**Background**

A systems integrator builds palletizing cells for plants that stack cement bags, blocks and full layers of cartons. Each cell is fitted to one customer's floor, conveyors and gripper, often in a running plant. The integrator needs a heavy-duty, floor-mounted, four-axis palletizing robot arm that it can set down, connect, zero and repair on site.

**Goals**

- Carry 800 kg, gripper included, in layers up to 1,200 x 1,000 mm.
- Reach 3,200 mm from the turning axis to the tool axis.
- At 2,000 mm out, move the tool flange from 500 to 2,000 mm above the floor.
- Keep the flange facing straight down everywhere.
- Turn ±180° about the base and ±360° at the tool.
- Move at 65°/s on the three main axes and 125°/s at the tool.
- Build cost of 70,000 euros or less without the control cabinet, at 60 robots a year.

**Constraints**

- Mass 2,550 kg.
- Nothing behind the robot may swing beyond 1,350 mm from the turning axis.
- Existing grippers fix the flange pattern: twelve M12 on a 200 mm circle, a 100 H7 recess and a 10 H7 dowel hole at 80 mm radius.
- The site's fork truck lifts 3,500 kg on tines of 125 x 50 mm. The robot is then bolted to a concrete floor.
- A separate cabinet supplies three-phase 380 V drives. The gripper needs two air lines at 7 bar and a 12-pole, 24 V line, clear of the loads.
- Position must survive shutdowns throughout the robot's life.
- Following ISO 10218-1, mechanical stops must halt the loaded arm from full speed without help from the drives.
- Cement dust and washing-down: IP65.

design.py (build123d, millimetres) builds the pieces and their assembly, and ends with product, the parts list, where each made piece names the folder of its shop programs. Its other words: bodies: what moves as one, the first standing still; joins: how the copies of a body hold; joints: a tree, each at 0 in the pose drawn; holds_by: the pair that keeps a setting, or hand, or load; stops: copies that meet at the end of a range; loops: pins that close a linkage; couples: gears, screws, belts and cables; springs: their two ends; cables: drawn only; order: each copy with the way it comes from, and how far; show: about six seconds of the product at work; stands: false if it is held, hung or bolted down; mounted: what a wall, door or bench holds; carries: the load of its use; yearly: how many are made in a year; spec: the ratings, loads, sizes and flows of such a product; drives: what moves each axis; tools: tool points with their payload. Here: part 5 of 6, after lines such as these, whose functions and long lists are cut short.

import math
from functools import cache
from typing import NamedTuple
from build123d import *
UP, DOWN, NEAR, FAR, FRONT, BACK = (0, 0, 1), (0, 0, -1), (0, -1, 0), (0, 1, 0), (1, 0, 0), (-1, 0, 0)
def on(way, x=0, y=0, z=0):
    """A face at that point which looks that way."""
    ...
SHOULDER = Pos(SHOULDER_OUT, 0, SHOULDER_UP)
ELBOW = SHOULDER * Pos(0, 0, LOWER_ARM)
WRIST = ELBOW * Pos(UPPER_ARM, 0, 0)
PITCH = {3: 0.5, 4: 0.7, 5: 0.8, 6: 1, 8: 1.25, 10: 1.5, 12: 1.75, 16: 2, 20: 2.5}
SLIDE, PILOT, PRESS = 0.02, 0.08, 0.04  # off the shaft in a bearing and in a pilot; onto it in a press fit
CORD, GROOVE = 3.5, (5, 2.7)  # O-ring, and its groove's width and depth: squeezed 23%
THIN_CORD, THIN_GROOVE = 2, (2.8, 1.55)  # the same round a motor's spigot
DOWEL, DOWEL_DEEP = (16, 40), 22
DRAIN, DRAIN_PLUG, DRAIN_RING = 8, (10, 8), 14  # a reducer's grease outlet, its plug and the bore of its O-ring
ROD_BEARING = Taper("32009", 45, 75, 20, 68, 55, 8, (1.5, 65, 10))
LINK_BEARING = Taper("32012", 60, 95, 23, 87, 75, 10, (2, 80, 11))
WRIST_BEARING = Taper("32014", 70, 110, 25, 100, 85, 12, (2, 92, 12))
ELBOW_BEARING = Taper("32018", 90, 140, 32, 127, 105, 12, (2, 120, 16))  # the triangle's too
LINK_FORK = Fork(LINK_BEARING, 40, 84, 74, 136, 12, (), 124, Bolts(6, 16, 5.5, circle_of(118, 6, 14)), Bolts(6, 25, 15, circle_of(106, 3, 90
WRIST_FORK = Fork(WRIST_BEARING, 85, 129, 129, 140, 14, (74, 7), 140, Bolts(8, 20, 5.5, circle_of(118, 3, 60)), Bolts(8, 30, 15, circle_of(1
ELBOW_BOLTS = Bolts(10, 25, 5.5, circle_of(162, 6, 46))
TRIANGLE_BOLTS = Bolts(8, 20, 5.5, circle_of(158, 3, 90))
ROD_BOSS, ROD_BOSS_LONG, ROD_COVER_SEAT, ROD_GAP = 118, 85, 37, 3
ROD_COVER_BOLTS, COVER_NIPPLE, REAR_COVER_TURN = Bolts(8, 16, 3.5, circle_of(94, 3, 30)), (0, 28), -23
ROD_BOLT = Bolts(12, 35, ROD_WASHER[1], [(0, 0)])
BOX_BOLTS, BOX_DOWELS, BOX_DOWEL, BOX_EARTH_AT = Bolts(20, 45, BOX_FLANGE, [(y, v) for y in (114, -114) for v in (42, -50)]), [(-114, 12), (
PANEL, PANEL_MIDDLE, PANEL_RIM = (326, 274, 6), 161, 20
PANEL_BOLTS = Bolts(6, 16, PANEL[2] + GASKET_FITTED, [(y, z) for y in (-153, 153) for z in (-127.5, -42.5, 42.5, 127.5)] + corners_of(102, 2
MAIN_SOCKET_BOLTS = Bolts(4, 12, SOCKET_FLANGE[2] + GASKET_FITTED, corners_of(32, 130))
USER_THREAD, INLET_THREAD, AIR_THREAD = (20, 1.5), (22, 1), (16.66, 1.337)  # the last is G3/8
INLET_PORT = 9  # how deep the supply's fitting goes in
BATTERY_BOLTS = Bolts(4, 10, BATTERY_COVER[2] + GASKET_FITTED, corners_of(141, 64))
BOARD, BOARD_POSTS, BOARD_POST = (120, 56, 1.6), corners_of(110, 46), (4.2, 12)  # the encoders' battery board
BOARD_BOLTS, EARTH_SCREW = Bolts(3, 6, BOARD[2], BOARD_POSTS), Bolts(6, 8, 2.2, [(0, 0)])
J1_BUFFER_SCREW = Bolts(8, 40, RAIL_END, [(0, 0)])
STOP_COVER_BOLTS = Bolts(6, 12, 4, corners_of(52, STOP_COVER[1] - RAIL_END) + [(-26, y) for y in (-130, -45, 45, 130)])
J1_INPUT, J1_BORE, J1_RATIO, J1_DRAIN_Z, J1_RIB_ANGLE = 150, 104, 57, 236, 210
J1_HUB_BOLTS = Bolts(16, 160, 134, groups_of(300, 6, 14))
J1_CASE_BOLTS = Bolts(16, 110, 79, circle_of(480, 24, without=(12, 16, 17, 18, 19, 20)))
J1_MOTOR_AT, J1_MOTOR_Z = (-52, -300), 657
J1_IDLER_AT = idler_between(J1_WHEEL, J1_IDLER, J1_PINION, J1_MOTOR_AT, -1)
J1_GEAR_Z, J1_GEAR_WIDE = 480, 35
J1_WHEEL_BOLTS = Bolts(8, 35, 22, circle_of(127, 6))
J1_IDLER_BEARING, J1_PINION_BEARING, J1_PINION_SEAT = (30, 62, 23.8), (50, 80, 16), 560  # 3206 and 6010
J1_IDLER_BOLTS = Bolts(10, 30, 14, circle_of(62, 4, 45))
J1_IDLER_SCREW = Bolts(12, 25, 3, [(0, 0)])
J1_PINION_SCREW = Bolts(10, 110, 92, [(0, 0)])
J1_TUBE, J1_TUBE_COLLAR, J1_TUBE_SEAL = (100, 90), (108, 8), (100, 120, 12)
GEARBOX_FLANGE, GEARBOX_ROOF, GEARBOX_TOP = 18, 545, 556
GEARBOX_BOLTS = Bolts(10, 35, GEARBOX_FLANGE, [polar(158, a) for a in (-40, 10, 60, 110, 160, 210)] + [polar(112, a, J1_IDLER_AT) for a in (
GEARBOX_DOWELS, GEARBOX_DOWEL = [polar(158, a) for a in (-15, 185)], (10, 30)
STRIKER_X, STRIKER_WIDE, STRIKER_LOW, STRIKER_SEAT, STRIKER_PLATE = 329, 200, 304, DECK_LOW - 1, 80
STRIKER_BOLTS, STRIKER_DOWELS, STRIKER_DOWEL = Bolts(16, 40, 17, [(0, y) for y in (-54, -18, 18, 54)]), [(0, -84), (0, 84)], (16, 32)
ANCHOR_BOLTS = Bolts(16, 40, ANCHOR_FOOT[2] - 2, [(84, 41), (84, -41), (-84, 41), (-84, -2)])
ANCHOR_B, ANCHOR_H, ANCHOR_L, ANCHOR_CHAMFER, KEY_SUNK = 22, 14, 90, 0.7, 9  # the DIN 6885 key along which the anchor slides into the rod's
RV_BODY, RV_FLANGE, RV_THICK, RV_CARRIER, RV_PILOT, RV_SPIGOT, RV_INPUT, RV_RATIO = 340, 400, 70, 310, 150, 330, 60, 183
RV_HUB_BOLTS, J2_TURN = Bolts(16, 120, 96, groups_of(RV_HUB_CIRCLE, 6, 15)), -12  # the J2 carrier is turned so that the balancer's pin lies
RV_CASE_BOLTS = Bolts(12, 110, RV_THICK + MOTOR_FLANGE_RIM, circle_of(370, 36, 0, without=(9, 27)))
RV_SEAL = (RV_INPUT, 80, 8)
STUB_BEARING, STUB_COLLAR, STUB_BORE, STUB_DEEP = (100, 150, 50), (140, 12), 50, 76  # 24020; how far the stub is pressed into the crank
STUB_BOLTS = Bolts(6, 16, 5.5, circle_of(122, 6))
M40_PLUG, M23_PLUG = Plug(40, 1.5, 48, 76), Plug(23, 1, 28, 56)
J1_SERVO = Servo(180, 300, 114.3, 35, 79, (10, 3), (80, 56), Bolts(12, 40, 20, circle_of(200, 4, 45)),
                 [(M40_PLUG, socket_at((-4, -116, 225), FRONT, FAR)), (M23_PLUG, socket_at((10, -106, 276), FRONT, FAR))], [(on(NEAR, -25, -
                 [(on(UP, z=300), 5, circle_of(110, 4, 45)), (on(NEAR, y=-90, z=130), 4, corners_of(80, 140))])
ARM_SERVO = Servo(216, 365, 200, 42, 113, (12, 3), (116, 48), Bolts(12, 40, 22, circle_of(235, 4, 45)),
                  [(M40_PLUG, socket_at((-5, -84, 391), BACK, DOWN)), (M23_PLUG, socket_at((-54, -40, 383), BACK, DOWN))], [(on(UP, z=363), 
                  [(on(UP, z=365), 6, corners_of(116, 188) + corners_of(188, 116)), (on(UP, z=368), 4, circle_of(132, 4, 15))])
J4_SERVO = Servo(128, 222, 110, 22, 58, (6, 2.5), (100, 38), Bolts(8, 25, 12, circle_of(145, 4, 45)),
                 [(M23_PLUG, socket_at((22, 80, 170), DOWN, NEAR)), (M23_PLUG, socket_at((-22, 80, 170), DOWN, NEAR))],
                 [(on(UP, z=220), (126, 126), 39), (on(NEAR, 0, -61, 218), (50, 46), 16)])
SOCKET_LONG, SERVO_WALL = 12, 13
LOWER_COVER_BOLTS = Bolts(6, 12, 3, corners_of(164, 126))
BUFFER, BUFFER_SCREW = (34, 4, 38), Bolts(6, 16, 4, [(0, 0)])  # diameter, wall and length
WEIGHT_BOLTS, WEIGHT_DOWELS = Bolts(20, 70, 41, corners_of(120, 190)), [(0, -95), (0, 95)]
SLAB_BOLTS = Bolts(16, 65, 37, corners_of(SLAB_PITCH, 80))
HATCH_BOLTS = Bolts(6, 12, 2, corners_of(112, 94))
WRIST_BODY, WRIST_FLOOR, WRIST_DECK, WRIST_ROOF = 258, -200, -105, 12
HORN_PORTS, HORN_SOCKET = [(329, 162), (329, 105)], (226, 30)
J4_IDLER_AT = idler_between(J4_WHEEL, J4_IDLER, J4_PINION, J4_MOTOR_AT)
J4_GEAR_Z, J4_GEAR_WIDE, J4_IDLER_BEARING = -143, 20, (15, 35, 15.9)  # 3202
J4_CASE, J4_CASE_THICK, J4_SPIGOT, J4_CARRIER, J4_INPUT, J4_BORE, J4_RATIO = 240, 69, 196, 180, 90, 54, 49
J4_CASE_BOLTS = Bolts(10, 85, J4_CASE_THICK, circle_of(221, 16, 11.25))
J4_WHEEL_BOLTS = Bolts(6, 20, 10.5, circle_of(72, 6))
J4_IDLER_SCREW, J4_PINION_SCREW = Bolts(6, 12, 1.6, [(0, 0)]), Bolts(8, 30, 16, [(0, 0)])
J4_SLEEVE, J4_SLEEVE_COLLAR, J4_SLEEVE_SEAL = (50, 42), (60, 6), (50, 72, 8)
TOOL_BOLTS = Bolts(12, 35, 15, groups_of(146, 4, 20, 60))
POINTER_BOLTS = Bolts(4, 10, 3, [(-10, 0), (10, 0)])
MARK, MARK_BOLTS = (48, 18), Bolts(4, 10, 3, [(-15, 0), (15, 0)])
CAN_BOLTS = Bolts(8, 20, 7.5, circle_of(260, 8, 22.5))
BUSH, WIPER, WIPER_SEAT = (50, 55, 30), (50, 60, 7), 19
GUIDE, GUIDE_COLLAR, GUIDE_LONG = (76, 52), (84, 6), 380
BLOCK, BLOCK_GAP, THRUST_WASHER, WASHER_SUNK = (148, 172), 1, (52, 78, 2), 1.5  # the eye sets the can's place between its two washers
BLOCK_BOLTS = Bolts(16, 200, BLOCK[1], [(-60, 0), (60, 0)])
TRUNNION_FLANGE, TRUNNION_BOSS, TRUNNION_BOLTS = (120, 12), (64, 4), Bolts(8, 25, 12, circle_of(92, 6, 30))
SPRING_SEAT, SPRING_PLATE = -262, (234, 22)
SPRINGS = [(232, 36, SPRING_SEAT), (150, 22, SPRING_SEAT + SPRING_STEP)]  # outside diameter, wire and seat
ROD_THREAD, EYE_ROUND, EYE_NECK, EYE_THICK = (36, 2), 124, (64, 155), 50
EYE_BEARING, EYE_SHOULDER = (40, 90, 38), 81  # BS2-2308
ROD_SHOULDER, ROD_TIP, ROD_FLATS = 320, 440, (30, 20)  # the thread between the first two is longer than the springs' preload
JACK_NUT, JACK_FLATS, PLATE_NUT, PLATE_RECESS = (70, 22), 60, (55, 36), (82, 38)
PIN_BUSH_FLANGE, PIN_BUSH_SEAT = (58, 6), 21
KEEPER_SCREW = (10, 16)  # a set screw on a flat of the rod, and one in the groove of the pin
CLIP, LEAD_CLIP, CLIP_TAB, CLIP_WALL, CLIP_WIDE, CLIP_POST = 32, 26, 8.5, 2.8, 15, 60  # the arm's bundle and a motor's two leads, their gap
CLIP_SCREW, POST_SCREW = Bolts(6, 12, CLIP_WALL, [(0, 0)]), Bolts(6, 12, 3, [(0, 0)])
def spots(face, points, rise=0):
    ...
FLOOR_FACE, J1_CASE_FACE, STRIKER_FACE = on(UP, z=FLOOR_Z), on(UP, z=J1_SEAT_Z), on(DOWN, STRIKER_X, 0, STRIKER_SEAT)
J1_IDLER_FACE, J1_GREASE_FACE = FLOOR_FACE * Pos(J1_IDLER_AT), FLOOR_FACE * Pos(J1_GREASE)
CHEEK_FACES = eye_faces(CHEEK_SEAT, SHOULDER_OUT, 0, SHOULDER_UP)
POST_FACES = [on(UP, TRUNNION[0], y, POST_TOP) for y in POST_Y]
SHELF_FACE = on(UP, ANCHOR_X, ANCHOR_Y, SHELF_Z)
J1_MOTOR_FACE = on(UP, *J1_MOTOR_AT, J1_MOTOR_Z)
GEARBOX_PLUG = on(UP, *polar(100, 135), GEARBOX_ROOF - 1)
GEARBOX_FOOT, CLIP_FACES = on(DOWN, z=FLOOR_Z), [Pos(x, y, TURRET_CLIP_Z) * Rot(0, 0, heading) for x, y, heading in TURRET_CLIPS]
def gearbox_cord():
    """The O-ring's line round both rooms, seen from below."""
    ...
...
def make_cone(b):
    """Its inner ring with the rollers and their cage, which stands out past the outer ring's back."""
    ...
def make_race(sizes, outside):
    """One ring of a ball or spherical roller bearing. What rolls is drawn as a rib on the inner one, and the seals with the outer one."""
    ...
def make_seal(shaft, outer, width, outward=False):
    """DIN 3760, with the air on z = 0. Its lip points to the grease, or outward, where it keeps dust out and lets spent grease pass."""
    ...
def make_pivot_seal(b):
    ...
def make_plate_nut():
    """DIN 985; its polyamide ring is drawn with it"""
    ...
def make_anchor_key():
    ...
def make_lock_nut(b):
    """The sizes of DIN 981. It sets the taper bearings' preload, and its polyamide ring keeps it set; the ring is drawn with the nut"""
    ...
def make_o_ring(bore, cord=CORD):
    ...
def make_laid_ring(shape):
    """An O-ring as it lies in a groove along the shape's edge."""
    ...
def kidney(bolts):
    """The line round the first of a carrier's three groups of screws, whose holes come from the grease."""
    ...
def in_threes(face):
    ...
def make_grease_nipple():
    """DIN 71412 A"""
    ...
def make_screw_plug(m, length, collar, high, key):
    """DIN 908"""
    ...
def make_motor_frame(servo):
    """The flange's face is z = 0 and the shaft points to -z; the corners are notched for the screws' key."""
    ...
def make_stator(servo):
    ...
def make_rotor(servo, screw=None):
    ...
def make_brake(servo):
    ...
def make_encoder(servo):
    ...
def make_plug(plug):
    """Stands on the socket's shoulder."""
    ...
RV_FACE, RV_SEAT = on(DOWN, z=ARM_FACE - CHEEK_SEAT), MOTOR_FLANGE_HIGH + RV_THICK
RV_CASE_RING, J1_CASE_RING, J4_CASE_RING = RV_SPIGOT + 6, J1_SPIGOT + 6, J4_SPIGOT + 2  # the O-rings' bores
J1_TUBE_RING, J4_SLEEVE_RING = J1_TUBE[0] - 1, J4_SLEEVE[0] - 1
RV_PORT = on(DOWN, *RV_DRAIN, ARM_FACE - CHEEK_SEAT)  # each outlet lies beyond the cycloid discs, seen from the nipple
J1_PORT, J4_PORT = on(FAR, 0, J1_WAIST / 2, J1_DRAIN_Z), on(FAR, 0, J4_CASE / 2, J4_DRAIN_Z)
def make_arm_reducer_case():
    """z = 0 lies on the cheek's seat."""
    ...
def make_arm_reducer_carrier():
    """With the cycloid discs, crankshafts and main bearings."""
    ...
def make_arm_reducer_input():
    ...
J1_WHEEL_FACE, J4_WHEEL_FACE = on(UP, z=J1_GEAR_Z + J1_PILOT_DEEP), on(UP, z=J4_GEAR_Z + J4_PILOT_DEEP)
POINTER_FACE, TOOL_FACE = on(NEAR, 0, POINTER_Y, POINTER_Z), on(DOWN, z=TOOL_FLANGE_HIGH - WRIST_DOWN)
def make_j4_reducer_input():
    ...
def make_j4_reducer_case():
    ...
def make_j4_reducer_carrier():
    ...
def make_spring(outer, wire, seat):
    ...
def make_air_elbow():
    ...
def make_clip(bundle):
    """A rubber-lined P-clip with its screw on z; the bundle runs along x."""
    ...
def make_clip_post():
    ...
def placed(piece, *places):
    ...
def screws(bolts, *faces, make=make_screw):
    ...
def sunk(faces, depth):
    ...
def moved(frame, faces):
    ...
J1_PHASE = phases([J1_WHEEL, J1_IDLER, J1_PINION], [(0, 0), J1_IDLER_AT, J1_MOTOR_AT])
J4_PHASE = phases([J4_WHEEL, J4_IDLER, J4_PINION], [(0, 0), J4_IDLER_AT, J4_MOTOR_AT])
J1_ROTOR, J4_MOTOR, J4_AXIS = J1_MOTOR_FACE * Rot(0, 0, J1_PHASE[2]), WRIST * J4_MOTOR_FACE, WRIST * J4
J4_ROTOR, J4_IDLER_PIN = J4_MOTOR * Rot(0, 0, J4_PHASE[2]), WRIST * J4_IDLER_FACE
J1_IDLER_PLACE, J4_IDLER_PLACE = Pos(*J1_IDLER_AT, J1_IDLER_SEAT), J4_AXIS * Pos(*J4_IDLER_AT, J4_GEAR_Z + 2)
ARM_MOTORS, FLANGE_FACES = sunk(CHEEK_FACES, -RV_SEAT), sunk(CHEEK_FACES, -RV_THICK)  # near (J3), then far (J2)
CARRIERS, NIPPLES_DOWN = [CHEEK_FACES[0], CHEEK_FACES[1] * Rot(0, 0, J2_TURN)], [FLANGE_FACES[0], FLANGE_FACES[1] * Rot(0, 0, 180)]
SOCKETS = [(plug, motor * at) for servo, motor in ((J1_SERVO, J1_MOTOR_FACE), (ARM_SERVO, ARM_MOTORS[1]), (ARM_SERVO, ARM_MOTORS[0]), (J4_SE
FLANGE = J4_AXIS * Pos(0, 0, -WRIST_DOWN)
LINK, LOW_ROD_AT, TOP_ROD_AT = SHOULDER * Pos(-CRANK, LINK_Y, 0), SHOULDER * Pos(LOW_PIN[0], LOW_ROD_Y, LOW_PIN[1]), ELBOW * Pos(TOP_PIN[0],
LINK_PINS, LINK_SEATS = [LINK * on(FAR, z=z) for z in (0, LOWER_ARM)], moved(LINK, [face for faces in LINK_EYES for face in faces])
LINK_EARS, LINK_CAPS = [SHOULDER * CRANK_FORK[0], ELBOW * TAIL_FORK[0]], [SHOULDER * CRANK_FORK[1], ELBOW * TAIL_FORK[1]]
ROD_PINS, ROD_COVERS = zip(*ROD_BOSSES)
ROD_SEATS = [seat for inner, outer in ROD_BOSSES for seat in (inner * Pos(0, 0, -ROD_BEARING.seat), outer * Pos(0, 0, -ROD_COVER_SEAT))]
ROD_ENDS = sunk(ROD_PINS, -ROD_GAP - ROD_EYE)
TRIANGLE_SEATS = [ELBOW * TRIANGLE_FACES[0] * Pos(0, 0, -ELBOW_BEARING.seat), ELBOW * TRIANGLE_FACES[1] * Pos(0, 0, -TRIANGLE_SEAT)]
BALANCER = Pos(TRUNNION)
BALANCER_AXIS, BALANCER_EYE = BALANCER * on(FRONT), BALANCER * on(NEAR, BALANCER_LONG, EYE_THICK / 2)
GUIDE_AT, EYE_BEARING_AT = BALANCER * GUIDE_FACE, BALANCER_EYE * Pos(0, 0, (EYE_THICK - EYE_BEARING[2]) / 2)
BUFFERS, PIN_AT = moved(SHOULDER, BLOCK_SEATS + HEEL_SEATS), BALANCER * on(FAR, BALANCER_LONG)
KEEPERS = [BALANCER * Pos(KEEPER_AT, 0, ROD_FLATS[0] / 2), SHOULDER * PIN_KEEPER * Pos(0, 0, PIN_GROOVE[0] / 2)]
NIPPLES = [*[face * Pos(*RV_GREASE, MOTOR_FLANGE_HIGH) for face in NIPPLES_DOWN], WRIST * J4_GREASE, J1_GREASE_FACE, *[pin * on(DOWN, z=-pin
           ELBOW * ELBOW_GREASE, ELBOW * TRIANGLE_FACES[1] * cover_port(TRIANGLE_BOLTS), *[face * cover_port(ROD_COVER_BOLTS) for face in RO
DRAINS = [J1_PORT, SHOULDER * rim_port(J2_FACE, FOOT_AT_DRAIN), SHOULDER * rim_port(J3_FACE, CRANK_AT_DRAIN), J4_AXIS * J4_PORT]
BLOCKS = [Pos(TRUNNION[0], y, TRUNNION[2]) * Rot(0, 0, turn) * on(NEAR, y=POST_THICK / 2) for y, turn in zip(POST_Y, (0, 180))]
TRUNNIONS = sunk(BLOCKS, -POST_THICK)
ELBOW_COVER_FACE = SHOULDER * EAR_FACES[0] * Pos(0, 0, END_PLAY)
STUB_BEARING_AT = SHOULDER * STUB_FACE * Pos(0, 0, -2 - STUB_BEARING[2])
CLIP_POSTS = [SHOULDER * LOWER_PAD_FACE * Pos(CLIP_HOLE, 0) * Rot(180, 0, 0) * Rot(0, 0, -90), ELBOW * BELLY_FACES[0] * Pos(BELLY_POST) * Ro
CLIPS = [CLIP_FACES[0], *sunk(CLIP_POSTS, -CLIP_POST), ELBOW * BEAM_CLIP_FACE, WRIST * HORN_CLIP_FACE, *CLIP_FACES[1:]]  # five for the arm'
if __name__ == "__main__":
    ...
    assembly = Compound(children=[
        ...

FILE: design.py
        *screws(J1_CASE_BOLTS, J1_CASE_FACE),  # J1 case screw
        Pos(0, 0, STRIKER_LOW) * make_striker(),  # Striker-1
        *screws(STRIKER_BOLTS, STRIKER_FACE),  # Striker screw
        *placed(make_hard_dowel(*STRIKER_DOWEL), spots(STRIKER_FACE, STRIKER_DOWELS, -STRIKER_DOWEL[1] / 2)),  # Striker dowel
        Pos(0, 0, J1_GEAR_Z) * make_j1_wheel(),  # J1 centre gear-1
        *screws(J1_WHEEL_BOLTS, J1_WHEEL_FACE),  # J1 gear screw
        J1_IDLER_FACE * make_j1_idler_shaft(),  # J1 idler shaft-1
        *screws(J1_IDLER_BOLTS, J1_IDLER_FACE),  # J1 shaft screw
        Pos(*J1_IDLER_AT, J1_GEAR_Z) * Rot(0, 0, J1_PHASE[1]) * make_j1_idler(),  # J1 idler-1
        J1_IDLER_PLACE * make_race(J1_IDLER_BEARING, True),  # J1 idler outer ring-1
        J1_IDLER_PLACE * make_race(J1_IDLER_BEARING, False),  # J1 idler inner ring-1
        J1_IDLER_PLACE * Pos(0, 0, J1_IDLER_BEARING[2]) * make_ring(13, 37, 0, J1_IDLER_SCREW.grip),  # J1 idler washer-1
        *screws(J1_IDLER_SCREW, J1_IDLER_PLACE * Pos(0, 0, J1_IDLER_BEARING[2])),  # J1 idler screw
        *placed(make_dowel(*GEARBOX_DOWEL), spots(FLOOR_FACE, GEARBOX_DOWELS, -16)),  # Gearbox dowel
        Pos() * make_gearbox(),  # Gearbox-1
        GEARBOX_FOOT * Pos(0, 0, -GROOVE[1] / 2) * make_laid_ring(gearbox_cord()),  # Gearbox O-ring-1
        *screws(GEARBOX_BOLTS, FLOOR_FACE),  # Gearbox screw
        Pos(0, 0, GEARBOX_TOP) * make_seal(*J1_TUBE_SEAL),  # J1 tube seal-1
        *placed(make_screw_plug(10, 8, 14, 3, 5), GEARBOX_PLUG, WRIST * J4_PLUG),  # Grease plug
        *placed(make_set_screw(*DRAIN_PLUG), sunk(DRAINS, 0.5)),  # Drain plug
        J1_ROTOR * make_j1_pinion(),  # J1 pinion-1
        *screws(J1_PINION_SCREW, J1_ROTOR * on(DOWN, z=-J1_SERVO.reach)),  # J1 pinion screw
        Pos(*J1_MOTOR_AT, J1_PINION_SEAT) * make_race(J1_PINION_BEARING, True),  # J1 pinion outer ring-1
        Pos(*J1_MOTOR_AT, J1_PINION_SEAT) * make_race(J1_PINION_BEARING, False),  # J1 pinion inner ring-1
        J1_MOTOR_FACE * Pos(0, 0, -THIN_GROOVE[1] / 2) * make_o_ring(round(J1_SERVO.spigot), THIN_CORD),  # J1 motor O-ring-1
        J1_MOTOR_FACE * make_motor_frame(J1_SERVO),  # J1 motor-1
        J1_MOTOR_FACE * make_stator(J1_SERVO),  # J1 stator-1
        J1_ROTOR * make_rotor(J1_SERVO, J1_PINION_SCREW),  # J1 rotor-1
        J1_MOTOR_FACE * make_brake(J1_SERVO),  # J1 brake-1
        J1_MOTOR_FACE * make_encoder(J1_SERVO),  # J1 encoder-1
        *screws(J1_SERVO.bolts, J1_MOTOR_FACE),  # J1 motor screw

        *placed(make_arm_reducer_case(), *CHEEK_FACES),  # Arm reducer case
        *placed(make_arm_reducer_carrier(), CARRIERS),  # Arm reducer carrier
        *placed(make_arm_reducer_input(), *CHEEK_FACES),  # Arm reducer input
        *screws(RV_HUB_BOLTS, *[face * Pos(RV_FACE.position) for face in CARRIERS]),  # Carrier screw
        *placed(make_laid_ring(kidney(RV_HUB_BOLTS)), *[sunk(in_threes(face * RV_FACE), GROOVE[1] / 2) for face in CARRIERS]),  # Carrier O-ring
        *placed(make_o_ring(DRAIN_RING), sunk([face * RV_PORT for face in CARRIERS], GROOVE[1] / 2)),  # Drain O-ring
        *placed(make_o_ring(RV_CASE_RING), sunk(FLANGE_FACES, GROOVE[1] / 2)),  # Case O-ring
        *placed(make_motor_flange(), NIPPLES_DOWN),  # Motor flange
        *screws(RV_CASE_BOLTS, *CHEEK_FACES),  # Case screw
        *placed(make_seal(*RV_SEAL), sunk(ARM_MOTORS, 6)),  # Input seal
        *placed(make_grease_nipple(), NIPPLES),  # Grease nipple
        *placed(make_motor_frame(ARM_SERVO), ARM_MOTORS),  # Arm motor
        *placed(make_stator(ARM_SERVO), ARM_MOTORS),  # Arm stator
        *placed(make_rotor(ARM_SERVO), ARM_MOTORS),  # Arm rotor
        *placed(make_brake(ARM_SERVO), ARM_MOTORS),  # Arm brake
        *placed(make_encoder(ARM_SERVO), ARM_MOTORS),  # Arm encoder
        *screws(ARM_SERVO.bolts, *ARM_MOTORS),  # Arm motor screw
        *placed(make_plug(M40_PLUG), [at for plug, at in SOCKETS if plug == M40_PLUG]),  # M40 plug
        *placed(make_plug(M23_PLUG), [at for plug, at in SOCKETS if plug == M23_PLUG]),  # M23 plug

        SHOULDER * make_lower_arm(),  # Lower arm-1
        SHOULDER * LOWER_PAD_FACE * make_lower_cover(),  # Lower arm cover-1
        *screws(LOWER_COVER_BOLTS, SHOULDER * LOWER_PAD_FACE, make=make_button_screw),  # Lower cover screw
        SHOULDER * STUB_SEAT * make_crank_stub(),  # Crank stub-1
        *screws(STUB_BOLTS, SHOULDER * STUB_SEAT),  # Stub screw
        STUB_BEARING_AT * make_race(STUB_BEARING, True),  # Crank outer ring-1
        STUB_BEARING_AT * make_race(STUB_BEARING, False),  # Crank inner ring-1
        SHOULDER * make_crank(),  # Crank-1
        SHOULDER * make_counterweight(),  # Counterweight-1
        *placed(make_counterweight_slab(), [SHOULDER * place for place in SLAB_PLACES]),  # Counterweight slab
        *screws(SLAB_BOLTS, SHOULDER * SLAB_SEAT),  # Slab screw
        *screws(WEIGHT_BOLTS, SHOULDER * WEIGHT_FACE),  # Counterweight screw
        *placed(make_dowel(*DOWEL), spots(SHOULDER * WEIGHT_FACE * Rot(180, 0, 0), WEIGHT_DOWELS, -DOWEL_DEEP)),  # Counterweight dowel
        LINK * make_drive_link(),  # Drive link-1
        *placed(make_cup(LINK_BEARING), sunk(LINK_SEATS, LINK_BEARING.seat)),  # Link cup
        *placed(make_cone(LINK_BEARING), sunk(LINK_SEATS, LINK_BEARING.seat)),  # Link cone
        *placed(make_pivot_seal(LINK_BEARING), LINK_SEATS),  # Link seal
        *placed(make_link_pin(), LINK_PINS),  # Link pin
        *screws(LINK_FORK.bolts, *LINK_EARS),  # Link pin screw
        *placed(make_link_sleeve(), LINK_PINS),  # Link sleeve
        *placed(make_lock_nut(LINK_BEARING), sunk(LINK_CAPS, -1)),  # Link nut
        *placed(make_link_cap(), LINK_CAPS),  # Link cap
        *screws(LINK_FORK.cap_bolts, *LINK_CAPS),  # Link cap screw

        ELBOW * make_upper_arm(),  # Upper arm-1
        ELBOW * HATCH_FACE * make_hatch(),  # Hatch-1
        *screws(HATCH_BOLTS, ELBOW * HATCH_FACE, make=make_button_screw),  # Hatch screw
        ELBOW * BELLY_FACES[0] * make_belly_cover(),  # Belly cover-1
        *screws(BELLY_BOLTS[0], ELBOW * BELLY_FACES[0], make=make_button_screw),  # Belly screw
        ELBOW * BELLY_FACES[1] * make_wrist_cover(),  # Wrist cover-1
        *screws(BELLY_BOLTS[1], ELBOW * BELLY_FACES[1], make=make_button_screw),  # Wrist cover screw
        *placed(make_cup(ELBOW_BEARING), sunk(moved(ELBOW, ELBOW_FACES), ELBOW_BEARING.seat), TRIANGLE_SEATS),  # Elbow cup
        *placed(make_cone(ELBOW_BEARING), sunk(moved(ELBOW, ELBOW_FACES), ELBOW_BEARING.seat), TRIANGLE_SEATS),  # Elbow cone
        *placed(make_pivot_seal(ELBOW_BEARING), moved(ELBOW, [*ELBOW_FACES, TRIANGLE_FACES[0]])),  # Elbow seal
        ELBOW * on(FAR) * make_elbow_shaft(),  # Elbow shaft-1
        ELBOW * on(FAR) * make_elbow_sleeve(),  # Elbow sleeve-1
        ELBOW * on(FAR, y=TRIANGLE_NUT) * make_lock_nut(ELBOW_BEARING),  # Elbow nut-1
        ELBOW_COVER_FACE * make_elbow_cover(),  # Elbow cover-1
        *screws(ELBOW_BOLTS, ELBOW_COVER_FACE),  # Elbow cover screw
        ELBOW * make_triangle(),  # Triangle-1
        *placed(make_cup(WRIST_BEARING), sunk(moved(ELBOW, WRIST_EYES), WRIST_BEARING.seat)),  # Pivot cup
        *placed(make_cone(WRIST_BEARING), sunk(moved(ELBOW, WRIST_EYES), WRIST_BEARING.seat)),  # Pivot cone
        *placed(make_pivot_seal(WRIST_BEARING), moved(ELBOW, WRIST_EYES)),  # Pivot seal
        WRIST * on(FAR, y=WRIST_FORK.far + 1) * make_lock_nut(WRIST_BEARING),  # Pivot nut-1
        ELBOW * TRIANGLE_FACES[1] * make_triangle_cover(),  # Triangle cover-1
        *screws(TRIANGLE_BOLTS, ELBOW * TRIANGLE_FACES[1]),  # Triangle cover screw

        SHELF_FACE * make_rod_anchor(),  # Rod anchor-1
        *screws(ANCHOR_BOLTS, SHELF_FACE),  # Anchor screw
        SHELF_FACE * Pos(0, 0, -KEY_SUNK) * Rot(0, 0, 90) * make_anchor_key(),  # Anchor key-1
        LOW_ROD_AT * make_lower_rod(),  # Lower rod-1
        TOP_ROD_AT * make_top_rod(),  # Top rod-1
        *placed(make_cup(ROD_BEARING), ROD_SEATS),  # Rod cup
        *placed(make_cone(ROD_BEARING), ROD_SEATS),  # Rod cone
        *placed(make_pivot_seal(ROD_BEARING), *ROD_PINS),  # Rod seal
        *placed(make_rod_pin(), *ROD_PINS),  # Rod pin
        *placed(make_lock_nut(ROD_BEARING), sunk(ROD_COVERS, ROD_BOSS_LONG - ROD_NUT)),  # Rod nut
        *placed(make_rod_cover(), *ROD_COVERS),  # Rod cover
        *screws(ROD_COVER_BOLTS, *ROD_COVERS),  # Rod cover screw
        *placed(make_rod_washer(), ROD_ENDS),  # Rod washer
        *screws(ROD_BOLT, *ROD_ENDS),  # Rod screw

        WRIST * make_wrist_housing(),  # Wrist housing-1
        WRIST * on(FAR) * make_wrist_pin(),  # Wrist pin-1
        *screws(WRIST_FORK.bolts, WRIST * WRIST_EARS[0]),  # Wrist pin screw
        WRIST * on(FAR) * make_wrist_sleeve(),  # Wrist sleeve-1
        WRIST * WRIST_EARS[1] * make_wrist_cap(),  # Wrist cap-1
        *screws(WRIST_FORK.cap_bolts, WRIST * WRIST_EARS[1]),  # Wrist cap screw
        *placed(make_air_elbow(), spots(WRIST * AIR_FACE, HORN_PORTS)),  # Air elbow
        J4_IDLER_PIN * make_j4_idler_pin(),  # J4 idler pin-1
        J4_AXIS * Pos(*J4_IDLER_AT, J4_GEAR_Z) * Rot(0, 0, J4_PHASE[1]) * make_j4_idler(),  # J4 idler-1
        J4_IDLER_PLACE * make_race(J4_IDLER_BEARING, True),  # J4 idler outer ring-1
        J4_IDLER_PLACE * make_race(J4_IDLER_BEARING, False),  # J4 idler inner ring-1
        J4_IDLER_PIN * Pos(0, 0, J4_IDLER_DROP) * make_ring(6.4, 18, 0, J4_IDLER_SCREW.grip),  # J4 idler washer-1
        *screws(J4_IDLER_SCREW, J4_IDLER_PIN * Pos(0, 0, J4_IDLER_DROP)),  # J4 idler screw
        J4_AXIS * make_j4_reducer_case(),  # J4 reducer case-1
        J4_AXIS * make_j4_reducer_carrier(),  # J4 reducer carrier-1
        J4_AXIS * make_j4_reducer_input(),  # J4 reducer input-1
        J4_AXIS * Pos(0, 0, WRIST_FLOOR - GROOVE[1] / 2) * make_o_ring(J4_CASE_RING),  # J4 O-ring-1
        *screws(J4_CASE_BOLTS, WRIST * J4_FACE),  # J4 case screw
        J4_AXIS * Pos(0, 0, J4_GEAR_Z) * make_j4_wheel(),  # J4 centre gear-1
        *screws(J4_WHEEL_BOLTS, J4_AXIS * J4_WHEEL_FACE),  # J4 gear screw
        J4_ROTOR * make_j4_pinion(),  # J4 pinion-1
        *screws(J4_PINION_SCREW, J4_ROTOR * on(DOWN, z=-J4_SERVO.reach)),  # J4 pinion screw
        J4_MOTOR * Pos(0, 0, -THIN_GROOVE[1] / 2) * make_o_ring(J4_SERVO.spigot, THIN_CORD),  # J4 motor O-ring-1
        J4_MOTOR * make_motor_frame(J4_SERVO),  # J4 motor-1
        J4_MOTOR * make_stator(J4_SERVO),  # J4 stator-1
        J4_ROTOR * make_rotor(J4_SERVO, J4_PINION_SCREW),  # J4 rotor-1
        J4_MOTOR * make_brake(J4_SERVO),  # J4 brake-1
        J4_MOTOR * make_encoder(J4_SERVO),  # J4 encoder-1
        *screws(J4_SERVO.bolts, J4_MOTOR),  # J4 motor screw

        WRIST * J4_SEAL_FACE * make_seal(*J4_SLEEVE_SEAL),  # J4 sleeve seal-1
        J4_AXIS * Pos(0, 0, J4_SLEEVE_Z) * make_j4_sleeve(),  # J4 sleeve-1
        J4_AXIS * TOOL_FACE * Pos(0, 0, -5 - GROOVE[0] / 2) * make_o_ring(J4_SLEEVE_RING),  # J4 sleeve O-ring-1
        FLANGE * make_tool_flange(),  # Tool flange-1
        *screws(TOOL_BOLTS, J4_AXIS * TOOL_FACE),  # Tool flange screw
        J4_AXIS * POINTER_FACE * make_pointer(),  # Pointer-1
        *screws(POINTER_BOLTS, J4_AXIS * POINTER_FACE, make=make_button_screw),  # Pointer screw
        FLANGE * MARK_FACE * make_zero_mark(),  # Zero mark-1
        *screws(MARK_BOLTS, FLANGE * MARK_FACE, make=make_button_screw),  # Mark screw

        BALANCER * make_balancer_can(),  # Balancer can-1
        GUIDE_AT * make_rod_guide(),  # Rod guide-1
        *placed(make_ring(*BUSH[:2], -BUSH[2], 0), moved(BALANCER, BUSH_FACES), GUIDE_AT * Pos(0, 0, -WIPER_SEAT - 1), GUIDE_AT * Pos(0, 0, BUSH[2] + 1 - GUIDE_LONG)),  # Bush
        GUIDE_AT * Pos(0, 0, WIPER[2] - WIPER_SEAT) * make_seal(*WIPER, outward=True),  # Rod wiper-1
        BALANCER_AXIS * Pos(0, 0, SPRING_SEAT) * make_spring(*SPRINGS[0]),  # Outer spring-1
        BALANCER_AXIS * Pos(0, 0, SPRINGS[1][2]) * make_spring(*SPRINGS[1]),  # Inner spring-1
        BALANCER_AXIS * Rot(0, 0, 90) * make_balancer_rod(),  # Balancer rod-1
        BALANCER_AXIS * make_spring_plate(),  # Spring plate-1
        BALANCER * on(BACK, PLATE_NUT_AT) * make_plate_nut(),  # Plate nut-1
        BALANCER_AXIS * Pos(0, 0, EYE_BACK - JACK_NUT[1]) * make_jack_nut(),  # Jack nut-1
        BALANCER_EYE * make_balancer_eye(),  # Balancer eye-1
        EYE_BEARING_AT * make_race(EYE_BEARING, True),  # Eye outer ring-1
        EYE_BEARING_AT * make_race(EYE_BEARING, False),  # Eye inner ring-1
        EYE_BEARING_AT * Pos(0, 0, EYE_BEARING[2]) * make_circlip(),  # Eye circlip-1
        *placed(make_ring(*THRUST_WASHER[:2], 0, THRUST_WASHER[2]), moved(BALANCER, BUSH_FACES)),  # Thrust washer
        BALANCER * LID_FACE * make_balancer_lid(),  # Balancer lid-1
        *screws(CAN_BOLTS, BALANCER * LID_FACE),  # Lid screw
        *placed(make_trunnion_block(), BLOCKS),  # Trunnion block
        *placed(make_dowel(*DOWEL), sunk(POST_FACES, DOWEL_DEEP)),  # Block dowel
        *screws(BLOCK_BOLTS, *POST_FACES),  # Block screw
        *placed(make_trunnion(), TRUNNIONS),  # Trunnion
        *screws(TRUNNION_BOLTS, *TRUNNIONS),  # Trunnion screw
        PIN_AT * make_balancer_pin(),  # Balancer pin-1
        PIN_AT * make_pin_collar(),  # Pin collar-1
        PIN_AT * make_pin_bush(),  # Pin bush-1
        *placed(make_set_screw(*KEEPER_SCREW), sunk(KEEPERS, -KEEPER_SCREW[1])),  # Keeper screw

        *placed(make_clip(CLIP), CLIPS[:5]),  # Harness clip
        *placed(make_clip(LEAD_CLIP), CLIPS[5:]),  # Lead clip
        *screws(CLIP_SCREW, *CLIPS),  # Clip screw
        *placed(make_clip_post(), CLIP_POSTS),  # Clip post
        *screws(POST_SCREW, *[post * Rot(180, 0, 0) for post in CLIP_POSTS], make=make_button_screw),  # Post screw
    ])


# ======== The product

ORANGE, BLACK = "#ff7f1e paint", "black paint"
IRON = "ductile iron"  # EN-GJS-500-7, 320 MPa yield
ALLOY, MILD, CARBON, GEAR_STEEL, RUBBER = "alloy steel 42CrMo4", "mild steel S235", "steel C45", "case-hardening steel 16MnCr5", "rubber NBR"
MADE = {
    (IRON, BLACK): ["Base", "Connector box", "Lower rod", "Top rod", "Balancer can"],
    (IRON, ORANGE): ["Turret", "Gearbox", "Motor flange", "Lower arm", "Crank", "Drive link", "Upper arm", "Triangle", "Rod anchor", "Wrist housing"],
    ("cast iron", BLACK): ["Counterweight"],
    (ALLOY, ORANGE): ["Link pin", "Wrist pin", "Trunnion", "Striker"],
    (ALLOY, BLACK): ["Stop slider"],
    (ALLOY, "ground steel"): ["Elbow shaft", "Rod pin", "Balancer pin", "Pin bush", "Crank stub", "J1 idler shaft", "J4 idler pin"],
    (ALLOY, "chrome"): ["Balancer rod"],
    (CARBON, "ground steel"): ["Link sleeve", "Wrist sleeve", "Elbow sleeve", "J1 cable tube", "J4 sleeve", "Rod guide"],
    (CARBON, "bright steel"): ["Pin collar"],
    (CARBON, ORANGE): ["Link cap", "Wrist cap", "Elbow cover", "Triangle cover", "Rod cover", "Rod washer", "Tool flange"],
    (CARBON, BLACK): ["Balancer lid", "Spring plate", "Jack nut"],
    (GEAR_STEEL, "steel"): ["J1 centre gear", "J1 idler", "J1 pinion", "J4 centre gear", "J4 idler", "J4 pinion"],
    ("structural steel S355", ORANGE): ["Trunnion block"],
    ("structural steel S355", BLACK): ["Balancer eye"],
    (MILD, ORANGE): ["Lower arm cover", "Belly cover", "Wrist cover"],
    (MILD, BLACK): ["Panel", "Battery cover", "Hatch", "Pointer", "Zero mark", "Counterweight slab", "Stop cover", "Buffer", "J1 buffer"],
    (RUBBER, "black rubber"): ["Panel gasket", "Battery gasket", "Harness grommet"],
    ("FR4", "green plastic"): ["Battery board"],
}
CAP_SCREWS = {  # class 12.9, set with threadlocker
    "Box screw": BOX_BOLTS, "Earth screw": EARTH_SCREW, "J1 hub screw": J1_HUB_BOLTS, "J1 case screw": J1_CASE_BOLTS, "Striker screw": STRIKER_BOLTS, "J1 gear screw": J1_WHEEL_BOLTS,
    "J1 shaft screw": J1_IDLER_BOLTS, "J1 idler screw": J1_IDLER_SCREW, "Gearbox screw": GEARBOX_BOLTS, "J1 pinion screw": J1_PINION_SCREW, "J1 motor screw": J1_SERVO.bolts,
    "Carrier screw": RV_HUB_BOLTS, "Case screw": RV_CASE_BOLTS, "Arm motor screw": ARM_SERVO.bolts, "Stub screw": STUB_BOLTS, "Counterweight screw": WEIGHT_BOLTS, "Link pin screw": LINK_FORK.bolts,
    "Link cap screw": LINK_FORK.cap_bolts, "Elbow cover screw": ELBOW_BOLTS, "Triangle cover screw": TRIANGLE_BOLTS, "Anchor screw": ANCHOR_BOLTS, "Rod cover screw": ROD_COVER_BOLTS,
    "Rod screw": ROD_BOLT, "Wrist pin screw": WRIST_FORK.bolts, "Wrist cap screw": WRIST_FORK.cap_bolts, "J4 idler screw": J4_IDLER_SCREW, "J4 case screw": J4_CASE_BOLTS,
    "J4 gear screw": J4_WHEEL_BOLTS, "J4 pinion screw": J4_PINION_SCREW, "J4 motor screw": J4_SERVO.bolts, "Tool flange screw": TOOL_BOLTS, "Lid screw": CAN_BOLTS,
    "Block screw": BLOCK_BOLTS, "Trunnion screw": TRUNNION_BOLTS, "Clip screw": CLIP_SCREW, "Buffer screw": BUFFER_SCREW, "J1 buffer screw": J1_BUFFER_SCREW, "Slab screw": SLAB_BOLTS,
}
BUTTON_SCREWS = {
    "Panel screw": PANEL_BOLTS, "Socket screw": MAIN_SOCKET_BOLTS, "Board screw": BOARD_BOLTS, "Lower cover screw": LOWER_COVER_BOLTS, "Hatch screw": HATCH_BOLTS, "Belly screw": BELLY_BOLTS[0],
    "Wrist cover screw": BELLY_BOLTS[1], "Pointer screw": POINTER_BOLTS, "Mark screw": MARK_BOLTS, "Post screw": POST_SCREW, "Battery cover screw": BATTERY_BOLTS,
    "Stop cover screw": STOP_COVER_BOLTS,
}
SCREWS = CAP_SCREWS | BUTTON_SCREWS


def xyz(place):
    return [round(v, 3) for v in (place.position if isinstance(place, Location) else place)]


def thread(male, d, pitch, face, length):
    """A thread that runs along the face's z."""
    return {"male": male, "d": d, "pitch": pitch, "from": xyz(face), "to": xyz(face * Pos(0, 0, length))}


def tapped_holes(face, bolts):
    return [thread(False, bolts.m, PITCH[bolts.m], at, bolts.grip - bolts.length - 2 * PITCH[bolts.m]) for at in spots(face, bolts.points)]


def drain_thread(face):
    return thread(False, DRAIN_PLUG[0], 1, face, -DRAIN_PLUG[1] - 4)


def bought(name, grams, material="steel", finish="steel", threads=None):
    return {"bought": name, "material": material, "finish": finish, "grams": grams} | ({"threads": threads} if threads else {})


def taper_pieces(name, b, grams):
    sold = f"taper roller bearing {b.name}, {b.bore} x {b.outer} x {b.width}"
    pitch, outer, high = b.nut
    return {f"{name} cup": bought(sold, grams // 3, "bearing steel 100Cr6", "ground steel"), f"{name} cone": bought(sold, grams - grams // 3, "bearing steel 100Cr6", "ground steel"), f"{name} seal": seal_piece(b.land, b.outer, b.seal),
            f"{name} nut": bought(f"self-locking slotted nut M{b.bore}x{pitch}, {outer} x {high}", round((outer ** 2 - b.bore ** 2) * high / 180), "steel", "blackened steel", [thread(False, b.bore - SLIDE, pitch, Location(), high)])}


def ball_pieces(name, sold, sizes, grams):
    sold = f"{sold}, {sizes[0]} x {sizes[1]} x {sizes[2]}"
    return {f"{name} outer ring": bought(sold, grams - grams // 3, "bearing steel 100Cr6", "ground steel"), f"{name} inner ring": bought(sold, grams // 3, "bearing steel 100Cr6", "ground steel")}


def seal_piece(shaft, outer, width):
    return bought(f"NBR lip seal {shaft} x {outer} x {width}", round((outer ** 2 - shaft ** 2) * width / 580), "rubber", "black rubber")


def laid_ring(shape):
    """The stock O-ring that is as long as the groove."""
    return bought(f"NBR O-ring {math.floor(shape.wire().length / math.pi - CORD)} x {CORD}", round(shape.wire().length / 85), "rubber", "black rubber")


def servo_pieces(name, servo, sold, grams, screw=None):
    sockets = [thread(True, plug.m, plug.pitch, at, SOCKET_LONG) for plug, at in servo.sockets]
    sold = f"AC servo motor {servo.frame} frame, 380 V, {sold}, with shaft seal, PTC thermal protector, 24 V spring brake and multi-turn absolute encoder"
    return {f"{name} motor": bought(sold, round(0.24 * grams), "aluminium", BLACK, sockets), f"{name} stator": bought(sold, round(0.42 * grams), "steel and copper", "copper"),
            f"{name} rotor": bought(sold, round(0.23 * grams), threads=screw and tapped_holes(on(DOWN, z=-servo.reach), screw)), f"{name} brake": bought(sold, round(0.11 * grams), finish="blackened steel"),
            f"{name} encoder": bought(sold, 150, "aluminium", "black plastic")}


J1_REDUCER = f"hollow cycloidal reducer {J1_RATIO}:1, 7000 N m, main bearings for a tilting moment of 44 kN m"
ARM_REDUCER, J4_REDUCER = f"cycloidal reducer {RV_RATIO}:1, 7000 N m at 15 rpm, 17500 N m peak", f"hollow cycloidal reducer {J4_RATIO}:1, 1100 N m"
PIECES = {name: {"folder": name.lower().replace(" ", "_"), "material": material, "finish": finish} for (material, finish), names in MADE.items() for name in names}
PIECES["Balancer rod"]["threads"] = [thread(True, *ROD_THREAD, Pos(0, 0, ROD_SHOULDER), ROD_TIP - ROD_SHOULDER), thread(True, *ROD_THREAD, Pos(0, 0, PLATE_BACK), PLATE_RECESS[1] + 2)]
PIECES["Balancer pin"]["threads"] = [thread(True, *ROD_THREAD, Pos(0, 0, PIN_TIP), PIN_SEAT + PIN_BUSH_SEAT + 3 - PIN_TIP)]
PIECES["Pin bush"]["threads"] = [thread(False, *ROD_THREAD, Pos(0, 0, PIN_END), PIN_SEAT + PIN_BUSH_SEAT - PIN_END)]
PIECES["Jack nut"]["threads"] = [thread(False, *ROD_THREAD, Location(), JACK_NUT[1])]
PIECES["Balancer eye"]["threads"] = [thread(False, *ROD_THREAD, on(BACK, -EYE_NECK[1], 0, EYE_THICK / 2), EYE_BACK - ROD_TIP - 4)]
PIECES |= {name: {"bought": f"ISO4762 M{b.m}x{b.length}", "finish": "blackened steel"} for name, b in CAP_SCREWS.items()}
PIECES |= {name: {"bought": f"{'ISO7045' if b.m == 3 else 'ISO7380'} M{b.m}x{b.length}", "finish": "blackened steel"} for name, b in BUTTON_SCREWS.items()}
PIECES |= {f"{name} O-ring": {"bought": f"ORING {bore}x{CORD}"} for name, bore in (("Case", RV_CASE_RING), ("J1", J1_CASE_RING), ("J4", J4_CASE_RING), ("J1 tube", J1_TUBE_RING), ("J4 sleeve", J4_SLEEVE_RING), ("Drain", DRAIN_RING))}
PIECES |= {f"{name} motor O-ring": {"bought": f"ORING {round(servo.spigot)}x{THIN_CORD}"} for name, servo in (("J1", J1_SERVO), ("J4", J4_SERVO))}
PIECES |= {"Hub O-ring": laid_ring(kidney(J1_HUB_BOLTS)), "Carrier O-ring": laid_ring(kidney(RV_HUB_BOLTS)), "Gearbox O-ring": laid_ring(gearbox_cord())}
PIECES |= {f"{name} dowel": {"bought": f"ISO2338 {d}x{length}"} for name, (d, length) in (("Gearbox", GEARBOX_DOWEL), ("Block", DOWEL), ("Counterweight", DOWEL))}
PIECES |= {f"{name} dowel": bought(f"hardened dowel pin {d} m6 x {length}, steel, ISO 8734", round(d * d * length / 163), "hardened steel, 60 HRC", "ground steel") for name, (d, length) in (("Box", BOX_DOWEL), ("Striker", STRIKER_DOWEL))}
PIECES |= taper_pieces("Rod", ROD_BEARING, 340) | taper_pieces("Link", LINK_BEARING, 590) | taper_pieces("Pivot", WRIST_BEARING, 850) | taper_pieces("Elbow", ELBOW_BEARING, 1750)
PIECES |= ball_pieces("J1 idler", "double-row ball bearing 3206", J1_IDLER_BEARING, 290) | ball_pieces("J4 idler", "double-row ball bearing 3202", J4_IDLER_BEARING, 66)
PIECES |= ball_pieces("J1 pinion", "ball bearing 6010-2RS", J1_PINION_BEARING, 260) | ball_pieces("Crank", "sealed spherical roller bearing 24020-2RS5/C3", STUB_BEARING, 3200)
PIECES |= ball_pieces("Eye", "sealed spherical roller bearing BS2-2308-2RS, C 155 kN, C0 140 kN", EYE_BEARING, 1100)
PIECES |= servo_pieces("J1", J1_SERVO, "7.5 kW, 36 N m at 2000 rpm, 90 N m peak, holds 50 N m", 30000, J1_PINION_SCREW) | servo_pieces("Arm", ARM_SERVO, "13 kW, 62 N m at 2000 rpm, 150 N m peak, holds 130 N m", 60000)
PIECES |= servo_pieces("J4", J4_SERVO, "2.9 kW, 11.5 N m, 30 N m peak, holds 15 N m", 13000, J4_PINION_SCREW)
PIECES |= {
    "J1 reducer hub": bought(J1_REDUCER, 112000, finish=ORANGE),
    "J1 reducer case": bought(J1_REDUCER, 68000, finish=ORANGE, threads=[*tapped_holes(J1_CASE_FACE, J1_CASE_BOLTS), drain_thread(J1_PORT)]),
    "J1 reducer input": bought(J1_REDUCER, 13000, threads=tapped_holes(J1_WHEEL_FACE, J1_WHEEL_BOLTS)),
    "Arm reducer case": bought(ARM_REDUCER, 28000, finish="blackened steel"),
    "Arm reducer carrier": bought(ARM_REDUCER, 63000),
    "Arm reducer input": bought(ARM_REDUCER, 1650),
    "J4 reducer case": bought(J4_REDUCER, 9500, finish=ORANGE, threads=[*tapped_holes(POINTER_FACE, POINTER_BOLTS), drain_thread(J4_PORT)]),
    "J4 reducer carrier": bought(J4_REDUCER, 13000, finish="blackened steel", threads=tapped_holes(TOOL_FACE, TOOL_BOLTS)),
    "J4 reducer input": bought(J4_REDUCER, 2300, threads=tapped_holes(J4_WHEEL_FACE, J4_WHEEL_BOLTS)),
    "J1 tube seal": seal_piece(*J1_TUBE_SEAL), "Input seal": seal_piece(*RV_SEAL), "J4 sleeve seal": seal_piece(*J4_SLEEVE_SEAL),
    "J1 idler washer": bought("large washer ISO7093 M12, 37 x 3", 22, finish="zinc steel"), "J4 idler washer": bought("large washer ISO7093 M6, 18 x 1.6", 3, finish="zinc steel"),
    "Eye circlip": bought("bore circlip DIN 472 90 x 3, groove 93.5 x 3.15", 41, "spring steel", "blackened spring steel") | {"flexible": True},
    "Thrust washer": bought(f"composite thrust washer {THRUST_WASHER[0]} x {THRUST_WASHER[1]} x {THRUST_WASHER[2]}", 40, "steel, bronze and PTFE", "bronze"),
    "Keeper screw": {"bought": f"ISO4026 M{KEEPER_SCREW[0]}x{KEEPER_SCREW[1]}", "finish": "blackened steel"},
    "Board post": {"bought": f"STANDOFF M3x{BOARD_POST[1]}"},
    "Grease nipple": bought("cone-head grease fitting M10x1", 6, "steel", "zinc steel", [thread(True, 10, 1, Location(), -5.5)]),
    "Grease plug": bought("screw plug DIN908 M10x1 with sealing ring, steel, hexagon socket 5", 8, finish="zinc steel", threads=[thread(True, 10, 1, Location(), -8)]),
    "Drain plug": bought("taper screw plug DIN906 M10x1, steel, hexagon socket 5", 4, finish="zinc steel", threads=[thread(True, DRAIN_PLUG[0], 1, Location(), -DRAIN_PLUG[1])]),
    "Anchor key": bought("parallel key DIN6885 A 22 x 14 x 90, steel C45", 206.19, CARBON, "bright steel"),
    "Plate nut": bought("self-locking hexagon nut DIN985 M36x2, class 10", 415, finish="zinc steel", threads=[thread(False, *ROD_THREAD, Location(), PLATE_NUT[1])]),
    "Rod wiper": bought(f"NBR rod wiper in a steel case, {WIPER[0]} x {WIPER[1]} x {WIPER[2]}", 18, "rubber", "black rubber"),
    "Bush": bought(f"wrapped composite bush {BUSH[0]} x {BUSH[1]} x {BUSH[2]}", 92, "steel, bronze and PTFE", "bronze"),
    "Outer spring": bought("compression spring, wire 36, outer 232, free length 670, 9 active coils, right-hand, ends ground, 243 N/mm", 52000, "spring steel", BLACK),
    "Inner spring": bought("compression spring, wire 22, outer 150, free length 645, 14 active coils, left-hand, ends ground, 78 N/mm", 18800, "spring steel", BLACK),
    "M40 plug": bought("keyed power plug M40, 4 + 2 poles, 630 V 70 A", 380, "zinc", "black chrome", [thread(False, M40_PLUG.m, M40_PLUG.pitch, Location(), SOCKET_LONG + 1)]),
    "M23 plug": bought("keyed circular plug M23, 630 V 30 A or 12 signal poles", 110, "zinc", "black chrome", [thread(False, M23_PLUG.m, M23_PLUG.pitch, Location(), SOCKET_LONG + 1)]),
    "Main socket": bought("bulkhead housing size 24B with locking lever and keyed modular insert, IP65, 690 V 70 A", 520, "aluminium and polycarbonate", "dark grey paint"),
    "Socket gasket": bought("NBR flange gasket for a size 24B housing", 4, "rubber", "black rubber"),
    "User socket": bought("keyed panel socket M20, 12 poles, 24 V 4 A", 35, "brass", "nickel", [thread(True, *USER_THREAD, Location(), -10)]),
    "Air inlet": bought("bulkhead union M22x1, G3/8 to 12 mm tube, 10 bar", 70, "brass", "nickel", [thread(True, *INLET_THREAD, Location(), -PANEL[2] - 3), thread(False, *AIR_THREAD, Pos(0, 0, -PANEL[2] - 3), INLET_PORT)]),
    "Air elbow": bought("angled air fitting G3/8 for 12 mm tube, 10 bar", 40, "brass", ORANGE, [thread(True, *AIR_THREAD, Location(), -8)]),
    "Earth washer": bought("toothed lock washer DIN6797 M6, 11 x 0.7", 0.3, "spring steel", "zinc steel"),
    "Earth lug": bought("crimp ring lug M6, 10 mm2", 3, "copper", "tin"),
    "Harness clip": bought(f"rubber-lined harness clip, {CLIP} mm, M6", 24, "steel", "black rubber"),
    "Lead clip": bought(f"rubber-lined harness clip, {LEAD_CLIP} mm, M6", 19, "steel", "black rubber"),
    "Clip post": bought(f"hexagon standoff M6 x {CLIP_POST}, female-female, 10 across flats", 34, "brass", "nickel", tapped_holes(on(DOWN), POST_SCREW) + tapped_holes(Pos(0, 0, CLIP_POST), CLIP_SCREW)),
}


def named(*pieces):
    """Copies by name: "Bush" is the first, ("Bush", 2, 3) the second and third; of screws, the numbers count whole sets."""
    copies = []
    for piece in pieces:
        name, *numbers = (piece, 1) if isinstance(piece, str) else piece
        each = len(SCREWS[name].points) if name in SCREWS else 1
        copies += [f"{name}-{(n - 1) * each + k + 1}" for n in numbers for k in range(each)]
    return copies


def motor(name, n=1):
    return [(f"{name} {part}", n) for part in ("motor", "stator", "brake", "encoder")]


def rod_pin(n):
    return [("Rod pin", n), ("Rod cone", 2 * n - 1, 2 * n), ("Rod nut", n), ("Rod washer", n), ("Rod screw", n)]


def rod_housing(n):
    return [("Rod cup", 2 * n - 1, 2 * n), ("Rod seal", n), ("Rod cover", n), ("Rod cover screw", n), ("Grease nipple", 9 + n)]


def link_pin(n):
    return [("Link cone", 2 * n - 1, 2 * n), ("Grease nipple", 4 + n), *[(f"Link {part}", n) for part in ("pin", "pin screw", "sleeve", "nut", "cap", "cap screw")]]


def buffers(*numbers):
    return [("Buffer", *numbers), ("Buffer screw", *numbers)]


def clip(n):
    return [("Harness clip", n), ("Clip screw", n)] + ([("Clip post", n - 1), ("Post screw", n - 1)] if n in (2, 3) else [])


BODIES = {
    "base": named("Base"),
    "stop slider": named("Stop slider"),
    "turret": named("Turret", "J1 reducer case", "J1 O-ring", "J1 case screw", "Striker", "Striker screw", ("Striker dowel", 1, 2), "J1 idler shaft", "J1 shaft screw", "J1 idler inner ring", "J1 idler washer", "J1 idler screw",
                    ("Gearbox dowel", 1, 2), "Gearbox", "Gearbox O-ring", "Gearbox screw", "J1 tube seal", "Grease plug", "Drain plug", ("Grease nipple", 4), "J1 pinion outer ring", "J1 motor O-ring", *motor("J1"), "J1 motor screw", *motor("Arm", 1), *motor("Arm", 2),
                    *[(name, 1, 2) for name in ("Arm reducer case", "Case O-ring", "Motor flange", "Case screw", "Input seal", "Grease nipple", "Arm motor screw", "Trunnion block", "Block dowel", "Block screw", "Trunnion", "Trunnion screw")],
                    ("M40 plug", 1, 2, 3), ("M23 plug", 1, 2, 3), "Rod anchor", "Anchor screw", "Anchor key", *rod_housing(1), *clip(1), ("Lead clip", 1, 2, 3), ("Clip screw", 6, 7, 8)),
    "J1 input": named("J1 reducer input", "J1 centre gear", "J1 gear screw"),
    "J1 idler": named("J1 idler", "J1 idler outer ring"),
    "J1 rotor": named("J1 rotor", "J1 pinion", "J1 pinion screw", "J1 pinion inner ring"),
    "J2 rotor": named(("Arm rotor", 2), ("Arm reducer input", 2)),
    "J3 rotor": named("Arm rotor", "Arm reducer input"),
    "lower arm": named("Lower arm", ("Arm reducer carrier", 2), ("Carrier screw", 2), ("Carrier O-ring", 4, 5, 6), "Lower arm cover", "Lower cover screw", "Crank outer ring", "Balancer pin", "Pin collar", "Pin bush", ("Keeper screw", 2), "Eye inner ring",
                       ("Elbow cone", 1, 2, 3, 4), "Elbow shaft", "Elbow sleeve", "Elbow nut", "Elbow cover", "Elbow cover screw", ("Drain O-ring", 2), ("Drain plug", 2), *buffers(1, 2, 3, 4), *clip(2)),
    "crank": named("Crank", "Arm reducer carrier", "Carrier screw", ("Carrier O-ring", 1, 2, 3), "Crank stub", "Stub screw", "Crank inner ring", "Counterweight", "Counterweight screw", ("Counterweight dowel", 1, 2),
                   ("Counterweight slab", 1, 2), "Slab screw", "Drain O-ring", ("Drain plug", 3), *buffers(5, 6), *link_pin(1)),
    "drive link": named("Drive link", ("Link cup", 1, 2, 3, 4), ("Link seal", 1, 2, 3, 4)),
    "upper arm": named("Upper arm", "Hatch", "Hatch screw", "Belly cover", "Belly screw", "Wrist cover", "Wrist cover screw", *[(name, 1, 2) for name in ("Elbow cup", "Elbow seal", "Pivot cup", "Pivot seal")], ("Grease nipple", 8),
                       *link_pin(2), *clip(3), *clip(4)),
    "triangle": named("Triangle", ("Elbow cup", 3, 4), ("Elbow seal", 3), "Triangle cover", "Triangle cover screw", ("Grease nipple", 9), *rod_housing(2), *rod_housing(3)),
    "lower rod": named("Lower rod", *rod_pin(1), *rod_pin(2)),
    "top rod": named("Top rod", *rod_pin(3), *rod_pin(4)),
    "wrist": named("Wrist housing", "Wrist pin", "Wrist pin screw", "Wrist sleeve", "Wrist cap", "Wrist cap screw", ("Pivot cone", 1, 2), "Pivot nut", *rod_housing(4), ("Air elbow", 1, 2), ("User socket", 2), ("Grease nipple", 3, 7),
                   "J4 idler pin", "J4 idler inner ring", "J4 idler washer", "J4 idler screw", "J4 reducer case", "J4 O-ring", "J4 case screw", *motor("J4"), "J4 motor screw", ("M23 plug", 4, 5), "J4 sleeve seal",
                   "J4 motor O-ring", ("Grease plug", 2), ("Drain plug", 4), "Pointer", "Pointer screw", *clip(5)),
    "flange": named("Tool flange", "Tool flange screw", "J4 reducer carrier", "J4 sleeve", "J4 sleeve O-ring", "Zero mark", "Mark screw"),
    "J4 input": named("J4 reducer input", "J4 centre gear", "J4 gear screw"),
    "J4 idler": named("J4 idler", "J4 idler outer ring"),
    "J4 rotor": named("J4 rotor", "J4 pinion", "J4 pinion screw"),
    "balancer can": named("Balancer can", "Rod guide", ("Bush", 1, 2, 3, 4), ("Thrust washer", 1, 2), "Rod wiper", "Balancer lid", "Lid screw", "Outer spring", "Inner spring"),
    "balancer rod": named("Balancer rod", "Spring plate", "Plate nut", "Jack nut", "Balancer eye", "Keeper screw", "Eye outer ring", "Eye circlip"),
}

PRESSED = {
    "Base": [("Box dowel", 1, 2), "Harness grommet"], "Battery cover": [("Board post", 1, 2, 3, 4)], "Turret": [(f"{name} dowel", 1, 2) for name in ("Gearbox", "Block", "Striker")], "Gearbox": ["J1 tube seal"],
    "J1 cable tube": ["J1 tube O-ring"], "J4 sleeve": ["J4 sleeve O-ring"],  # O-rings and the grommet are squeezed in
    "J1 idler": ["J1 idler outer ring"], "J1 pinion": ["J1 pinion inner ring"], "Motor flange": ["Input seal"], ("Motor flange", 2): [("Input seal", 2)],
    "Lower arm": ["Crank outer ring", "Pin bush"], "Crank": ["Crank stub", ("Counterweight dowel", 1, 2)], "Drive link": [("Link cup", 1, 2, 3, 4), ("Link seal", 1, 2, 3, 4)],
    "Upper arm": [(name, 1, 2) for name in ("Elbow cup", "Elbow seal", "Pivot cup", "Pivot seal")], "Triangle": [("Elbow cup", 3, 4), ("Elbow seal", 3), ("Rod cup", 3, 4, 5, 6), ("Rod seal", 2, 3)],
    "Rod anchor": [("Rod cup", 1, 2), "Rod seal"], "Wrist housing": [("Rod cup", 7, 8), ("Rod seal", 4), "J4 idler pin", "J4 sleeve seal"], "J4 idler": ["J4 idler outer ring"],
    "Balancer can": [("Bush", 1, 2), "Rod guide"], "Rod guide": [("Bush", 3, 4), "Rod wiper"], "Balancer eye": ["Eye outer ring"],
}


def hinge(name, holder, body, at, axis=FAR, **more):
    return {"name": name, "type": "hinge", "on": holder, "moves": body, "at": xyz(at), "axis": list(axis), **more}


def loop(first, second, at):
    return {"between": [first, second], "at": xyz(at), "axis": list(FAR)}


def geared(follower, driver, ratio, *between, **more):
    return {"follows": follower, "drive": driver, "ratio": ratio, "between": named(*between), **more}


def drive(joint, name, n, rated, peak, speed):
    return {"joint": joint, "by": named((f"{name} stator", n), (f"{name} rotor", n)), "rated": rated, "peak": peak, "speed": speed, "brake": True}


# ---- Order of assembly


def put(way, travel, *pieces):
    return {"put": named(*pieces), "from": list(way), "travel": travel}


def first(*pieces):
    return {"put": named(*pieces)}


def screwed(way, name, *sets, room=30):
    return put(way, SCREWS[name].length + room, (name, *(sets or [1])))


def group(name, way, travel, *steps):
    """Built aside, then brought in as one; several straight moves where way is a list of them."""
    bring = {"path": [list(move) for move in way]} if isinstance(way, list) else {"from": list(way), "travel": travel}
    return [{"group": name, "steps": list(steps)}, {"put": [f"@{name}"], **bring}]


def bearings(name, near, far, seals=()):
    """Cup and cone from each side, then the seals."""
    steps = [put(way, 80, (f"{name} cup", n), (f"{name} cone", n)) for way, n in ((NEAR, near), (FAR, far))]
    return steps + [put(way, 40, (f"{name} seal", n)) for way, n in zip((NEAR, FAR), seals) if n]


def rod_bearing(n, towards, away):
    return [put(towards, 60, ("Rod cup", 2 * n - 1), ("Rod cone", 2 * n - 1)), put(away, 60, ("Rod cup", 2 * n), ("Rod cone", 2 * n)), put(towards, 30, ("Rod seal", n)), put(towards, 100, ("Rod pin", n)),
            put(away, 40, ("Rod nut", n)), put(away, 30, ("Rod cover", n)), screwed(away, "Rod cover screw", n), put(away, 20, ("Grease nipple", 9 + n))]


def rod_clamped(n, way):
    return [put(way, 30, ("Rod washer", n)), screwed(way, "Rod screw", n)]


def pinned(name, nut, n, nipple, travel):
    return [put(NEAR, travel, (f"{name} pin", n)), screwed(NEAR, f"{name} pin screw", n), put(NEAR, 20, ("Grease nipple", nipple)),
            put(FAR, 80, (f"{name} sleeve", n)), put(FAR, 30, (nut, n)), put(FAR, 30, (f"{name} cap", n)), screwed(FAR, f"{name} cap screw", n)]


def square_to(face):
    return [round(v, 4) for v in Plane(face).z_dir]


def buffered(*numbers):
    return [step for n in numbers for step in (put(square_to(BUFFERS[n - 1]), 20, ("Buffer", n)), screwed(square_to(BUFFERS[n - 1]), "Buffer screw", n, room=20))]


def plugged(n):
    return put(square_to(DRAINS[n - 1]), 20, ("Drain plug", n))


def arm_drive(name, n, way, inward):
    return [*group(f"{name} reducer", way, 220, first(*[(f"Arm reducer {part}", n) for part in ("case", "carrier", "input")]), put(inward, 30, ("Carrier O-ring", 3 * n - 2, 3 * n - 1, 3 * n), ("Drain O-ring", n)), put(way, 60, ("Case O-ring", n))),
            screwed(way, "Carrier screw", n),
            *group(f"{name} flange", way, 100, first(("Motor flange", n)), put(way, 30, ("Input seal", n)), put(way, 20, ("Grease nipple", n))), screwed(way, "Case screw", n),
            put(way, 150, *motor("Arm", n), ("Arm rotor", n)), screwed(way, "Arm motor screw", n)]


def earthed(n, way, travel):
    return [put(way, travel, (name, n)) for name in ("Earth lug", "Earth washer", "Earth screw")]
